**Kick-off: learning tower with wings**

We need a learning tower: a guarded standing stool that is pushed against the kitchen worktop, so that a child of 2.5 to 7 years can work beside an adult. Parents now use chairs, and children fall off them. Ours carries a pair of wings as ornament, in dusty pink with paler wings. We plan 3,000 a year, sold flat-packed and put together at home.

**Fit**
- The worktop is 900 mm high. The guard on that side must end above it, by no more than 50 mm, so that small arms reach over.
- Frontage is at most 550 mm over everything, and less is better. Depth is at most 620 mm.
- One adult moves it daily: at most 12.5 kg.

**Use**
- Standing height adjusts over at least 180 mm, in steps of 120 mm or less. The lowest is 350 mm or less.
- The child climbs in and out alone, with no single rise above 300 mm.
- There is a guard on all four sides, and nothing that a child can open or remove without a tool.
- An adult changes the height with one hand tool, without the tower falling apart.

**Loads**
- The child weighs up to 27 kg.
- Any surface made for standing on takes 820 N, also at its front edge, and sags no more than 4 mm.
- The guard at the entry, where a child may swing, takes 530 N downward. That guard and the one at the worktop each take 300 N outward, with the tower held.
- The tower stays up with the child on the front edge of any standing surface, and with 15.9 kg hung 165 mm outside either side, as in the consumer stability test.

**Surroundings and cost**
- It lives with spills and daily wiping.
- Factory cost, packed, is at most €75. At this volume I don't want to pay for dies or moulds.

Processes and suppliers are open.

## Design

## What the child and the worktop fix

The standing load of 820 N is about three times the child's weight, and the swinging load of 530 N is twice its weight. A range of 180 mm in steps of 120 mm or less needs three heights. I take 310, 410 and 510 mm.

The highest platform then fixes the step. With no rise above 300 mm, the tread must lie between 210 and 300 mm. At 250 mm the largest rise is 260 mm, from tread to top platform. A second tread of 130 mm in front would ease the climb, but would put the front edge near 650 mm, beyond the 620 mm allowed.

## Two panels carry everything

| Choice | Taken | Rejected, and why |
|---|---|---|
| Frame | Two panel sides, four cross pieces | Posts and rails: three heights on two sides need six bearers, so twelve joints before any guard |
| Sheet | 18 mm birch plywood, 24 mm for the step | 18 mm for the step too: its nose would sag 3.5 + 2.2 = 5.7 mm. 15 mm for the platform: (18/15)³ = 1.7 times the sag |
| Height change | Closed grooves | Grooves open to the entry: the platform needs a latch, which can be left undone |
| Entry guard | Fixed rail to duck under | Gate: a hinge and catch that a child can open |
| Frame joints | Bolts into barrel nuts | Wood screws: they wear their holes in the plywood's edge at each height change |

The sides are 470 mm apart and 925 mm high. At 440 mm the tower would hold only 11.2 × 235/168 = 15.7 kg outside a side, short of the 15.9 kg asked. An arch leaves two 120 mm legs, and a window lets the adult see in. Together they remove about 2.8 kg from the pair of sides. Without them the tower would weigh over 14 kg.

## Keeping the step inside the feet

The entry edge slopes at 7.5° and would meet the floor 517 mm from the counter edge. The step's nose is at 518 mm, so a child on it would stand over the very edge of the feet. A rounded toe carries the flat of the foot to about 535 mm.

The step's housings run out through the entry edges, so the ledges support it as far forward as the sides allow. The nose still overhangs by about 31 mm. A 5 mm steel pin near the back of each end holds that edge down. With 820 N where the nose begins to round, each pin sees 820 × 23/79 / 2 = about 119 N; with the load close to one end, one pin sees nearly all 239 N.

In bending, the step sees 820 × 470/4 over 130 × 24²/6, or 7.7 MPa. The 320 mm wide platform, 18 mm thick, sees 5.6 MPa. Both are low for birch plywood. With E = 8,000 MPa they sag 1.5 and 1.4 mm. At the step's nose, with G = 620 MPa, twist adds 820 × 57² × 470/4 over 620 × 530,000, or 0.95 mm, which makes about 2.4 mm in all. At the platform's nose the same sum adds 820 × 152² × 470/4 over 620 × 600,000, or 6.0 mm; that overstates so wide a board, which also resists twist by bending.

## A platform that cannot slide out

Each side has three grooves, 6 mm deep and closed at both ends. The platform is 481 mm long, 1 mm less than the distance between groove floors, so it never holds the sides apart. The grooves are 0.8 mm wider than the bare board, which leaves about 0.5 mm after painting. Two pins in each end take up that play.

To change the height, the adult draws one side back by 20 mm. The gap becomes 490 mm and the platform measures 489 mm over its pins. The frame bolts must still hold then, so I use M6 × 70. Slackened by 20 mm, each keeps at least 6 mm of thread in its nut. A 50 mm bolt would leave the nut.

A nylon patch locks each bolt. It must lie 18 to 26 mm from the tip, because that is where the nut sits when tight; a patch at the tip would lock nothing. Bolts and wing screws share a 4 mm key.

## Guards front and back

The top rail stands on edge on the counter side and ends at 922 mm, 22 mm above the worktop. It lies 3 mm inside the sides' edges. A pocket there would break into their rounding, so the rail butts against the sides, with two dowels and a bolt at each end.

The entry rail is a beech rod, which a hand can close around. At 25 mm it sees 530 × 470/4 over π × 25³/32, or 41 MPa, well under half of what clear beech breaks at. A child may also use it as a foothold: at 820 N it sees 63 MPa, where a 22 mm rod would see 92 MPa. Its end joints are to be tested at that load too. A flat under each end sits in a D-shaped pocket and stops it from turning.

A lower rail ties the counter legs together. The lower rail, step and rod end on the floors of their pockets and the top rail on the sides' faces, so the bolts clamp square shoulders that resist racking.

## Wings over the last bolts

Each wing is a separate 6 mm plate, so it can be painted in its own colour. It covers the round rail's bolt, which is sunk into the side. The price is that one wing comes off for a height change.

## Materials and processes at 3,000 a year

A router and a boring jig need no dies. One sheet thickness for five pieces and one frame bolt keep purchasing and set-ups simple.

| Piece | Material | Process | What it asks of the shape |
|---|---|---|---|
| Sides | Birch plywood, 18 mm | Routed and bored inner face up, turned for outer edges and one recess | Pocket corners of 3 or 5 mm radius; pockets a third deep |
| Platform, step | Same sheet; the step from a 24 mm one | Routed, ends bored in a jig | The same 8 mm rounding on both faces; closed tread |
| Lower and top rail | Same sheet | Routed, ends bored in a jig | Exact lengths, square ends |
| Round rail | Straight-grained beech, 25 mm | Sawn from rod, flats and cross bores routed, ends bored | Flats and cross bores on one side |
| Wings | Plywood, 6 mm | Routed with a small cutter | 2 mm notches; one shape for both hands |

All are painted, and all exposed long edges are rounded to hold the coat.

Bought parts are eight M6 × 70 connector bolts with barrel nuts, four 8 × 30 mm beech dowels, six 5 × 20 mm steel pins, four M6 × 20 button-head screws and four knock-in inserts.

## From carton to kitchen

1. At the works, glue the dowels into the top rail, press the pins into platform and step, and knock the inserts into the sides.
2. At home, fit the lower rail, step, round rail and top rail to one side. Hold each barrel nut until its bolt catches.
3. Put the platform into its groove.
4. Fit the second side and start its bolts.
5. Stand the tower on a flat floor, square it and tighten all eight bolts.
6. Screw on the wings.

## Check against the brief

| Target | Verdict |
|---|---|
| Front guard 0 to 50 mm above worktop | Met: 22 mm; the sides stand 25 mm above |
| Frontage 550 mm | Met: 525 mm over the wing screws |
| Depth 620 mm | Met: 550 mm at the toes |
| 12.5 kg | Not shown: as drawn, 16.6 dm³ of wood at 0.68 kg/dm³ and 0.2 kg of metal make about 11.5 kg, 8% under, but the density is assumed and paint left out; to be weighed, with the changes below |
| Height range, steps, lowest | Met: 200, 100 and 310 mm |
| Rise 300 mm | Met: 260 mm at most; climbing in and out alone isn't shown: at the top setting only about 351 mm is clear under the entry rail, so children must try it before the rails' heights are fixed |
| Guards on four sides, nothing removable by hand | **Missed**: each side has a guard and nothing comes off by hand, but the openings can trap a child and the entry guard is low at the top setting, below |
| Height change with one tool, tower stays together | Met: 4 mm key; slackened by 20 mm, 1 mm to spare along the platform and at least 6 mm of thread in each nut |
| 820 N, 4 mm sag | Met by calculation for a load spread across the board's width, and at the step's nose: 2.4 mm; **missed** at the platform's nose, where the same sum gives 7.4 mm, though it overstates; front edges to be tested |
| 530 N down on the entry guard | Rod's bending met: 41 MPa, where clear beech breaks at over 100 MPa; end joints to be tested |
| 300 N outward | Bending met: 23 MPa in the rod, 10.2 MPa in the top rail, where birch plywood bears over 30 MPa; end joints to be tested |
| Child on a front edge | Met: the step's nose is about 17 mm inside the feet |
| 15.9 kg outside a side | Not shown yet: 11.5 × 250/168 = 17.1 kg. That is only about 8% over, on an estimated weight, so the finished tower has to be weighed and tested |
| Spills and wiping | To be tested; paint is the only seal, and little reaches the bores, which must get a sealer of their own |
| €75 | Not costed, which must be done before release; served by one frame bolt, no dies and one sheet thickness for five pieces; the step and the wings each need another sheet |

Weak spots, all still open:

- **Openings.** The gap between lower rail and platform is 122 mm at the lowest setting, 222 mm at the middle one and 322 mm at the highest, where a child's head can pass too. Between tread and platform it is 142 mm at the middle setting and 242 mm at the highest. The window is 210 mm wide at its sill. The window and the smaller gaps can pass a child's body and stop its head. The slot behind the platform can do the same under a deep worktop. Between platform and top rail the counter side is open for 348 to 548 mm, and only the kitchen's furniture closes it. The window must become slots too narrow for a child's body, and panels between the counter legs, up to the top rail, and under the platform's nose must close the other gaps; body and head probes have to set the sizes. The panel under the nose must be fixed to the platform, to move with it and stiffen that edge.
- **Low guard at the top setting.** The round rail's top is then only about 376 mm above the platform, and the sides end at 415 mm. A second rail must go above it, in taller sides, at a height worked out from the centre of gravity of the tallest child who needs that setting; each groove must be marked with the body height it suits. The probes also set the gap between the two rails.
- **Long bolts.** The round rail's bolts have only 1.5 mm of thread left for tightening. Its cross bores must move 2.5 mm inward, which gives 4 mm, as on the other bolts.

Open points:

- The model that follows has neither the slots and panels, nor the second rail and taller sides, nor the moved cross bores; all three changes hold up its release.
- The tower's 11.5 kg leaves 1 kg for the slots, panels, second rail and taller sides, which is probably too little unless these are thin or cut through.
- Their weight and cost have to be worked out against 12.5 kg and €75.

design.py (build123d, millimetres) builds the pieces and their assembly, and ends with product, the parts list, where each made piece names the folder of its shop programs. Its other words: bodies: what moves as one, the first standing still; joins: how the copies of a body hold; order: each copy with the way it comes from, and how far; carries: the load of its use; yearly: how many are made in a year; spec: the ratings, loads, sizes and flows of such a product.

FILE: design.py
from math import radians, tan

from build123d import *


BOARD = 18  # birch plywood
SPAN = 470  # between the sides; keeps the tower up with a weight hung outside one
HOUSING = 6  # depth of grooves and pockets
PLAY = 0.8  # of a bare board in its groove; paint on four faces leaves 0.5
EDGE_R = 3
NOSE_R = 8
INSIDE_R = 5
CORNER_R = 4

# Side: x from the counter edge, y from the floor
HEIGHT = 925
SLOPE = 7.5  # of the entry edge and its leg, degrees
ENTRY_X = 517  # entry edge, carried on to the floor
SHOULDER_R = 70
POST_W = 120  # upright beside the window, and the leg under it
LEG_W = 120
ARCH_H = 270
ANKLE_H = 105
TOE = [(531, 64), (549, 40), (538, 0)]
SILL_H = 530
WINDOW_CURVE = [(330, SILL_H), (303, 645), (265, 730)]
WINDOW_TOP = 833

PLATFORM_W = 320  # its counter edge is rounded like its nose
PLATFORM_X = 218
LEVEL_LOW, LEVEL_PITCH, LEVELS = 310, 100, 3  # the platform's top face
LEVEL_SET = 1  # the middle groove
PLATFORM_L = SPAN + 2 * HOUSING - 1
PIN_D, PIN_L, PIN_IN = 5, 20, 16  # steel pins take up the play of platform and step in their grooves
PIN_PITCH = 220
PIN_SEAT_D = 4.8  # tight in the board
PIN_HOLE_D = 5.5  # once painted, the pin meets the top of its hole and holds the board down on its ledge
PIN_HOLE_DEPTH = 6

HOUSED_L = SPAN + 2 * HOUSING  # step, lower rail and round rail reach into the sides
STEP_W = 130
STEP_T = 24  # birch plywood from a second sheet, stiff enough at the nose
STEP_AT = (453, 238)  # its housings run out through the entry edges
STEP_PIN_X = -45  # from the bolt: holds the back edge down under a foot on the nose
LOWER_RAIL_W = 60
LOWER_RAIL_AT = (49, 140)
TOP_RAIL_W = 64
TOP_RAIL_AT = (EDGE_R + BOARD / 2, HEIGHT - EDGE_R - TOP_RAIL_W / 2)  # inside the sides' rounded edges
ROD_D = 25  # straight-grained beech, free of knots
ROD_AT = (350, 874)
FLAT_DEPTH, FLAT_L = 3, HOUSING + 0.5  # a flat under each end keys the round rail in its D-shaped pocket
FLAT_CORNER_R = 3  # of that pocket

# Connector bolt M6 x 70 with a 4 mm hexagon socket; a nylon patch on its thread locks it
# Slackened by 20 mm, which frees the platform, it still has 6 mm of thread in its barrel nut
BOLT_D, BOLT_L, BOLT_THREAD, BOLT_SHANK = 6, 70, 30, 5.3
BOLT_HEAD_D, BOLT_HEAD_H, BOLT_KEY, BOLT_SOCKET = 14.5, 2, 4, 2.6
PATCH_FROM, PATCH_TO = 18, 26  # from the tip: the stretch that lies in the barrel nut when the bolt is tight
BOLT_HOLE_D = 7
BOLT_HOLE_IN = 58  # from the side's inner face
RECESS_D, RECESS_DEPTH = 15.5, 2.5  # sinks the round rail's bolt under the wing
BARREL_D, BARREL_L, BARREL_SLOT = 10, 10, 1.5  # barrel nut M6
BARREL_HOLE_D = 10.2
BARREL_Y = SPAN / 2 - 31
DOWEL_D, DOWEL_L, DOWEL_PITCH = 8, 30, 40  # keep the top rail from turning
DOWEL_SIDE_DEPTH, DOWEL_RAIL_DEPTH = 12, 20
DOWEL_HOLE_D = 8.3  # dry in the painted side, which draws back to change the height
DOWEL_FLUTES, DOWEL_FLUTE_R = 16, 0.4

# Wing: x and y from its lower corner
WING_T = 6
WING_H = 128
WING_AT = (220, HEIGHT - WING_H)
WING_EDGE_R = 1
LOW_FEATHER = [(192, 0), (222, 11), (250, 33)]
MID_FEATHER = [(228, 43), (268, 46), (242, 68)]
TOP_FEATHER = [(270, 94), (291, WING_H)]
TIP_R, MID_TIP_R, NOTCH_R = 6, 10, 2
WING_HOLES = [(60, 73), (155, 23)]
WING_HOLE_D = 6.4  # in wing and side
# Button head screw M6 x 20, with the same key and locking patch as the bolts
SCREW_D, SCREW_L, SCREW_HEAD_D, SCREW_HEAD_H, SCREW_KEY = 6, 20, 10.5, 3.3, 4
# Knock-in insert nut M6 x 12, flush in the side's inner face; the screw draws it onto the floor of its bore
INSERT_D, INSERT_L = 9.7, 12  # the ribs that keep it from turning are left off
INSERT_HOLE_D = 9.5

BOTH = (-1, 1)
PLATFORM_PINS = [s * PIN_PITCH / 2 for s in BOTH]
RAIL_DOWELS = [s * DOWEL_PITCH / 2 for s in BOTH]
GROOVES = [(PLATFORM_X, LEVEL_LOW + k * LEVEL_PITCH - BOARD / 2) for k in range(LEVELS)]
PIN_HOLES = [(x + pin, y) for x, y in GROOVES for pin in PLATFORM_PINS] + [(STEP_AT[0] + STEP_PIN_X, STEP_AT[1])]
DOWEL_HOLES = [(TOP_RAIL_AT[0], TOP_RAIL_AT[1] + dowel) for dowel in RAIL_DOWELS]
BOLT_HOLES = [LOWER_RAIL_AT, STEP_AT, ROD_AT, TOP_RAIL_AT]
INSERT_HOLES = [(WING_AT[0] + x, WING_AT[1] + y) for x, y in WING_HOLES]
ABOVE = (Align.CENTER, Align.CENTER, Align.MIN)
BELOW = (Align.CENTER, Align.CENTER, Align.MAX)


def entry_edge(y, inset=0):
    return (ENTRY_X - inset - y * tan(radians(SLOPE)), y)


def corners(sketch, *points):
    return [sketch.vertices().sort_by_distance(Vector(p))[0] for p in points]


def side_profile():
    arch = [(POST_W, 0), (POST_W, ARCH_H), entry_edge(ARCH_H, LEG_W), entry_edge(0, LEG_W)]
    with BuildSketch() as profile:
        with BuildLine():
            Polyline(entry_edge(HEIGHT), (0, HEIGHT), (0, 0), *arch, TOE[-1])
            curve = Line(entry_edge(HEIGHT), entry_edge(ANKLE_H))
            for point in TOE:
                curve = TangentArc(curve @ 1, point, tangent=curve % 1)
        make_face()
        fillet(corners(profile, entry_edge(HEIGHT)), SHOULDER_R)
        fillet(corners(profile, arch[1], arch[2]), INSIDE_R)
        fillet(corners(profile, (0, HEIGHT), (0, 0), arch[0], arch[3], TOE[-1]), CORNER_R)
        window = [(POST_W, WINDOW_TOP), (POST_W, SILL_H), WINDOW_CURVE[0]]
        with BuildLine():
            Polyline(*window)
            curve = ThreePointArc(*WINDOW_CURVE)
            TangentArc(curve @ 1, window[0], tangent=curve % 1)
        make_face(mode=Mode.SUBTRACT)
        fillet(corners(profile, *window), INSIDE_R)
    return profile.face()


def groove(at, length, thickness=BOARD):
    """A level groove: the board lies on its lower wall, and the play is above."""
    with BuildSketch() as slot:
        with Locations((at[0], at[1] + PLAY / 2)):
            RectangleRounded(length + PLAY, thickness + PLAY, INSIDE_R)
    return slot.face()


def rail_pocket():
    with BuildSketch() as pocket:
        with Locations(LOWER_RAIL_AT):
            RectangleRounded(BOARD + PLAY, LOWER_RAIL_W + PLAY, INSIDE_R)
    return pocket.face()


def rod_pocket():
    width = ROD_D + PLAY
    with BuildSketch() as pocket:
        with Locations(ROD_AT):
            Circle(width / 2)
        with Locations((ROD_AT[0], ROD_AT[1] - width / 2)):
            Rectangle(width, 2 * FLAT_DEPTH, mode=Mode.SUBTRACT)
        fillet(pocket.vertices().group_by(Axis.Y)[0], FLAT_CORNER_R)
    return pocket.face()


def side_grooves():
    return [groove(at, PLATFORM_W) for at in GROOVES]


def make_far_side():
    """The inner face lies on z = 0."""
    with BuildPart() as side:
        extrude(side_profile(), amount=BOARD, dir=(0, 0, -1))
        fillet(side.faces().filter_by(Plane.XY).edges(), EDGE_R)
        housings = [rail_pocket(), rod_pocket(), groove(STEP_AT, STEP_W, STEP_T), *side_grooves()]
        extrude(housings, amount=HOUSING, dir=(0, 0, -1), mode=Mode.SUBTRACT)
        with Locations(*BOLT_HOLES):
            Hole(BOLT_HOLE_D / 2)
        with Locations(*INSERT_HOLES):
            CounterBoreHole(WING_HOLE_D / 2, INSERT_HOLE_D / 2, INSERT_L)
        with Locations(*PIN_HOLES):
            Hole(PIN_HOLE_D / 2, HOUSING + PIN_HOLE_DEPTH)
        with Locations(*DOWEL_HOLES):
            Hole(DOWEL_HOLE_D / 2, DOWEL_SIDE_DEPTH)
        with Locations((*ROD_AT, -BOARD)):
            Hole(RECESS_D / 2, RECESS_DEPTH)
    return side.part


def make_near_side():
    return mirror(make_far_side(), Plane.XY)


def rectangle(width, length):
    with BuildSketch() as profile:
        Rectangle(width, length)
    return profile.face()


def step_profile():
    with BuildSketch() as profile:
        Rectangle(STEP_W, HOUSED_L)
        fillet(profile.vertices().group_by(Axis.X)[-1], CORNER_R)
    return profile.face()


def board(profile, edge_r, thickness=BOARD):
    """A cross board about its middle: y along it, z through it, its long edges rounded."""
    size = profile.bounding_box().size
    with BuildPart() as blank:
        Box(size.X, size.Y, thickness)
        fillet(blank.edges().filter_by(Axis.Y), edge_r)
        extrude(profile, amount=thickness, both=True, mode=Mode.INTERSECT)
    return blank.part


def ends(length, offsets=(0,)):
    """Places on both end faces, z outward, at these offsets from the middle of each."""
    return [Location((x, s * length / 2, 0), (-s * 90, 0, 0)) for s in BOTH for x in offsets]


# The jig's drills leave a point in the end bores; they are drawn flat
def bolt_depth(length):
    return BOLT_HOLE_IN + (length - SPAN) / 2


def bolted(blank, length, thickness):
    """Each end takes a bolt, whose barrel nut stands on the floor of a cross bore."""
    with BuildPart() as piece:
        add(blank)
        with Locations(*ends(length)):
            Hole(BOLT_HOLE_D / 2, bolt_depth(length))
        with Locations(*[(0, s * BARREL_Y, BARREL_L / 2) for s in BOTH]):
            Cylinder(BARREL_HOLE_D / 2, thickness, align=BELOW, mode=Mode.SUBTRACT)
    return piece.part


def make_platform():
    with BuildPart() as platform:
        add(board(rectangle(PLATFORM_W, PLATFORM_L), NOSE_R))
        with Locations(*ends(PLATFORM_L, PLATFORM_PINS)):
            Hole(PIN_SEAT_D / 2, PIN_IN)
    return platform.part


def make_step():
    with BuildPart() as step:
        add(bolted(board(step_profile(), NOSE_R, STEP_T), HOUSED_L, STEP_T))
        with Locations(*ends(HOUSED_L, [STEP_PIN_X])):
            Hole(PIN_SEAT_D / 2, PIN_IN)
    return step.part


def make_lower_rail():
    return bolted(board(rectangle(LOWER_RAIL_W, HOUSED_L), INSIDE_R), HOUSED_L, BOARD)


def make_top_rail():
    with BuildPart() as rail:
        add(bolted(board(rectangle(TOP_RAIL_W, SPAN), EDGE_R), SPAN, BOARD))
        with Locations(*ends(SPAN, RAIL_DOWELS)):
            Hole(DOWEL_D / 2, DOWEL_RAIL_DEPTH)
    return rail.part


def make_round_rail():
    with BuildPart() as rod:
        Cylinder(ROD_D / 2, HOUSED_L, rotation=(90, 0, 0))
        with Locations(*[(0, s * (HOUSED_L - FLAT_L) / 2, -ROD_D / 2) for s in BOTH]):
            Box(ROD_D, FLAT_L, FLAT_DEPTH, align=ABOVE, mode=Mode.SUBTRACT)
    return bolted(rod.part, HOUSED_L, ROD_D)


def wing_profile():
    with BuildSketch() as profile:
        with BuildLine():
            Line((0, 0), LOW_FEATHER[0])
            ThreePointArc(*LOW_FEATHER)
            Polyline(LOW_FEATHER[-1], *MID_FEATHER)
            ThreePointArc(MID_FEATHER[-1], *TOP_FEATHER)
            Line(TOP_FEATHER[-1], (WING_H, WING_H))
            RadiusArc((0, 0), (WING_H, WING_H), WING_H)
        make_face()
        fillet(corners(profile, LOW_FEATHER[0], LOW_FEATHER[-1], TOP_FEATHER[-1]), TIP_R)
        fillet(corners(profile, MID_FEATHER[1]), MID_TIP_R)
        fillet(corners(profile, (0, 0), MID_FEATHER[0], MID_FEATHER[-1]), NOTCH_R)
    return profile.face()


def make_wing():
    with BuildPart() as wing:
        extrude(wing_profile(), amount=WING_T / 2, both=True)
        fillet(wing.faces().filter_by(Plane.XY).edges(), WING_EDGE_R)
        with Locations(*WING_HOLES):
            Hole(WING_HOLE_D / 2)
    return wing.part


def socket(top, key, depth):
    with BuildPart() as hexagon:
        with BuildSketch(Plane.XY.offset(top)):
            RegularPolygon(key / 2, 6, major_radius=False)
        extrude(amount=-depth)
    return hexagon.part


def make_bolt():
    with BuildPart() as bolt:
        Cylinder(BOLT_HEAD_D / 2, BOLT_HEAD_H, align=ABOVE)
        chamfer(bolt.edges().sort_by(Axis.Z)[-1], 0.9, 1.6)
        Cylinder(BOLT_SHANK / 2, BOLT_L - BOLT_THREAD, align=BELOW)
        with Locations((0, 0, -BOLT_L)):
            Cylinder(BOLT_D / 2, BOLT_THREAD, align=ABOVE)
        chamfer(bolt.edges().sort_by(Axis.Z)[0], 0.6)
        add(socket(BOLT_HEAD_H, BOLT_KEY, BOLT_SOCKET), mode=Mode.SUBTRACT)
    return bolt.part


def make_barrel_nut():
    """The thread runs along x, and so does the slot."""
    with BuildPart() as nut:
        Cylinder(BARREL_D / 2, BARREL_L, align=BELOW)
        chamfer(nut.edges().filter_by(GeomType.CIRCLE), 0.5)
        with Locations((0, 0, -BARREL_L / 2)):
            Cylinder(BOLT_D / 2, 2 * BARREL_D, rotation=(0, 90, 0), mode=Mode.SUBTRACT)
        Box(2 * BARREL_D, BARREL_SLOT, BARREL_SLOT, align=BELOW, mode=Mode.SUBTRACT)
    return nut.part


def make_dowel():
    with BuildPart() as dowel:
        Cylinder(DOWEL_D / 2, DOWEL_L)
        chamfer(dowel.edges().filter_by(GeomType.CIRCLE), 1)
        with PolarLocations(DOWEL_D / 2, DOWEL_FLUTES, 180 / DOWEL_FLUTES):
            Cylinder(DOWEL_FLUTE_R, DOWEL_L, mode=Mode.SUBTRACT)
    return dowel.part


def make_pin():
    with BuildPart() as pin:
        Cylinder(PIN_D / 2, PIN_L, align=ABOVE)
        chamfer(pin.edges().filter_by(GeomType.CIRCLE), 0.5)
    return pin.part


def make_wing_screw():
    with BuildPart() as screw:
        Cylinder(SCREW_HEAD_D / 2, SCREW_HEAD_H, align=ABOVE)
        fillet(screw.edges().sort_by(Axis.Z)[-1], 0.85 * SCREW_HEAD_H)
        Cylinder(SCREW_D / 2, SCREW_L, align=BELOW)
        add(socket(SCREW_HEAD_H, SCREW_KEY, 0.7 * SCREW_HEAD_H), mode=Mode.SUBTRACT)
    return screw.part


def make_insert():
    with BuildPart() as insert:
        Cylinder(INSERT_D / 2, INSERT_L, align=BELOW)
        chamfer(insert.edges().filter_by(GeomType.CIRCLE), 0.3)
        Hole(SCREW_D / 2)
    return insert.part


def upright(y, at=(0, 0), facing=-1):
    """A place in the plane of the sides, z toward -y or +y."""
    return Location((at[0], y, at[1]), (-facing * 90, 0, 0))


def across(at, turn=0):
    return Location((at[0], 0, at[1]), (0, turn, 0))


if __name__ == "__main__":
    wing, bolt, barrel, dowel = make_wing(), make_bolt(), make_barrel_nut(), make_dowel()
    pin, screw, insert = make_pin(), make_wing_screw(), make_insert()
    inner, outer = SPAN / 2, SPAN / 2 + BOARD
    platform = across(GROOVES[LEVEL_SET])
    lower_rail, step, rod, top_rail = map(across, BOLT_HOLES, (-90, 0, 0, 90))
    bolt_seats = [upright(s * (outer - RECESS_DEPTH * (at == ROD_AT)), at, s) for s in BOTH for at in BOLT_HOLES]
    barrel_seats = [piece * Location((0, s * BARREL_Y, -BARREL_L / 2), (180, 0, 90))
                    for s in BOTH for piece in (lower_rail, step, rod, top_rail)]
    dowel_seats = [top_rail * end * Pos(Z=(DOWEL_SIDE_DEPTH - DOWEL_RAIL_DEPTH) / 2) for end in ends(SPAN, RAIL_DOWELS)]
    pin_seats = [platform * end for end in ends(PLATFORM_L, PLATFORM_PINS)] + [step * end for end in ends(HOUSED_L, [STEP_PIN_X])]
    assembly = Compound(children=[
        upright(inner) * make_far_side(),  # Far side-1
        upright(-inner) * make_near_side(),  # Near side-1
        platform * make_platform(),  # Platform-1
        step * make_step(),  # Step-1
        lower_rail * make_lower_rail(),  # Lower rail-1
        top_rail * make_top_rail(),  # Top rail-1
        rod * make_round_rail(),  # Round rail-1
        *[upright(s * (outer + WING_T / 2), WING_AT) * wing for s in BOTH],  # Wing
        *[seat * bolt for seat in bolt_seats],  # Bolt
        *[seat * barrel for seat in barrel_seats],  # Barrel nut
        *[seat * dowel for seat in dowel_seats],  # Dowel
        *[seat * Pos(Z=-PIN_IN) * pin for seat in pin_seats],  # Pin
        *[upright(s * (outer + WING_T), at, s) * screw for s in BOTH for at in INSERT_HOLES],  # Wing screw
        *[upright(s * inner, at, -s) * insert for s in BOTH for at in INSERT_HOLES],  # Insert
    ])


def copies(name, *numbers):
    return [f"{name}-{n}" for n in numbers]


def put(names, way, travel=30):
    return {"put": names, "from": way, "travel": travel}


def thread(male, d, pitch, start, end):
    return [{"male": male, "d": d, "pitch": pitch, "from": start, "to": end}]


def fitted(name, *steps):
    return {"group": name, "steps": [{"put": [f"{name}-1"]}, *steps]}


def bolt_up(n, way):
    """Barrel nut n is held in its bore until its bolt has caught it."""
    return [put(copies("Barrel nut", n), BORE_WAYS[(n - 1) % 4]), put(copies("Bolt", n), way, BOLT_L + 10)]


PINK, PALE_PINK = "#dea39e paint", "#f3dcd8 paint"
NEAR, FAR = [0, -1, 0], [0, 1, 0]
CROSS_PIECES = ["Lower rail-1", "@Step", "Round rail-1", "@Top rail"]
BORE_WAYS = [[1, 0, 0], [0, 0, -1], [0, 0, -1], [-1, 0, 0]]
ZINC = {"material": "mild steel S235", "finish": "zinc steel"}
product = {
    "name": "Toddler learning tower with wings",
    "yearly": 3000,
    "pieces": {
        "Far side": {"folder": "far_side", "material": "plywood", "finish": PINK},
        "Near side": {"folder": "near_side", "material": "plywood", "finish": PINK},
        "Platform": {"folder": "platform", "material": "plywood", "finish": PINK},
        "Step": {"folder": "step", "material": "plywood", "finish": PINK},
        "Lower rail": {"folder": "lower_rail", "material": "plywood", "finish": PINK},
        "Top rail": {"folder": "top_rail", "material": "plywood", "finish": PINK},
        "Round rail": {"folder": "round_rail", "material": "beech", "finish": PINK},
        "Wing": {"folder": "wing", "material": "plywood", "finish": PALE_PINK},
        "Bolt": {"bought": "furniture connector bolt M6 x 70, 4 mm hex socket, zinc steel, with nylon locking patch "
                           f"{PATCH_FROM} to {PATCH_TO} mm from the tip",
                 **ZINC, "grams": 14.1,
                 "threads": thread(True, BOLT_D, 1, [0, 0, -BOLT_L], [0, 0, BOLT_THREAD - BOLT_L])},
        "Barrel nut": {"bought": "cross dowel barrel nut M6, 10 x 10, slotted, steel", **ZINC, "grams": 4.4,
                       "threads": thread(False, BOLT_D, 1, [-BARREL_D / 2, 0, -BARREL_L / 2], [BARREL_D / 2, 0, -BARREL_L / 2])},
        "Dowel": {"bought": "wood dowel 8 x 30, beech, fluted", "material": "beech", "finish": "beech", "grams": 1},
        "Pin": {"bought": "ISO2338 5x20"},
        "Wing screw": {"bought": "ISO7380 M6x20 with nylon locking patch", "finish": "zinc steel"},
        "Insert": {"bought": "knock-in insert nut for wood M6 x 12, ribbed, for a 9.5 mm hole",
                   "material": "zinc alloy", "finish": "zinc", "grams": 3.5,
                   "threads": thread(False, SCREW_D, 1, [0, 0, -INSERT_L], [0, 0, 0])},
    },
    "bodies": {"frame": ["Far side-1"]},
    "joins": [*[[name, "Top rail-1", "glue"] for name in copies("Dowel", 1, 2, 3, 4)],
              *[[name, "Platform-1", "press"] for name in copies("Pin", 1, 2, 3, 4)],
              *[[name, "Step-1", "press"] for name in copies("Pin", 5, 6)],
              *[[name, "Near side-1", "press"] for name in copies("Insert", 1, 2)],
              *[[name, "Far side-1", "press"] for name in copies("Insert", 3, 4)]],

    # Inserts, pins and dowels are fitted at the works. Each cross piece is bolted to the far side as it goes in
    "order": [
        fitted("Far side", put(copies("Insert", 3, 4), NEAR)),
        fitted("Near side", put(copies("Insert", 1, 2), FAR)),
        fitted("Platform", put(copies("Pin", 1, 2), NEAR), put(copies("Pin", 3, 4), FAR)),
        fitted("Step", put(["Pin-5"], NEAR), put(["Pin-6"], FAR)),
        fitted("Top rail", put(copies("Dowel", 1, 2), NEAR), put(copies("Dowel", 3, 4), FAR)),
        {"put": ["@Far side"]},
        *[move for n, name in enumerate(CROSS_PIECES, 5) for move in (put([name], NEAR), *bolt_up(n, FAR))],
        put(["@Platform"], NEAR),
        put(["@Near side"], NEAR),
        *[move for n in (1, 2, 3, 4) for move in bolt_up(n, NEAR)],
        put(["Wing-1"], NEAR),
        put(copies("Wing screw", 1, 2), NEAR),
        put(["Wing-2"], FAR),
        put(copies("Wing screw", 3, 4), FAR),
    ],
    # A child of 27 kg: three times its weight on either board in turn, twice its weight swinging on the round rail
    "carries": [{"on": ["Platform-1"], "newtons": 820}, {"on": ["Step-1"], "newtons": 820},
                {"on": ["Round rail-1"], "newtons": 530}],
    "spec": {"size": [550, SPAN + 2 * (BOARD + WING_T + SCREW_HEAD_H), HEIGHT],
             # The proof load on the step's nose; the strength of each guard rail, with the tower held
             "loads": [{"on": "Step-1", "newtons": 820, "way": [0, 0, -1],
                        "at": [STEP_AT[0] + STEP_W / 2 - NOSE_R, 0, STEP_AT[1] + STEP_T / 2]},
                       {"on": "Round rail-1", "newtons": 300, "way": [1, 0, 0]},
                       {"on": "Top rail-1", "newtons": 300, "way": [-1, 0, 0]}]},
}
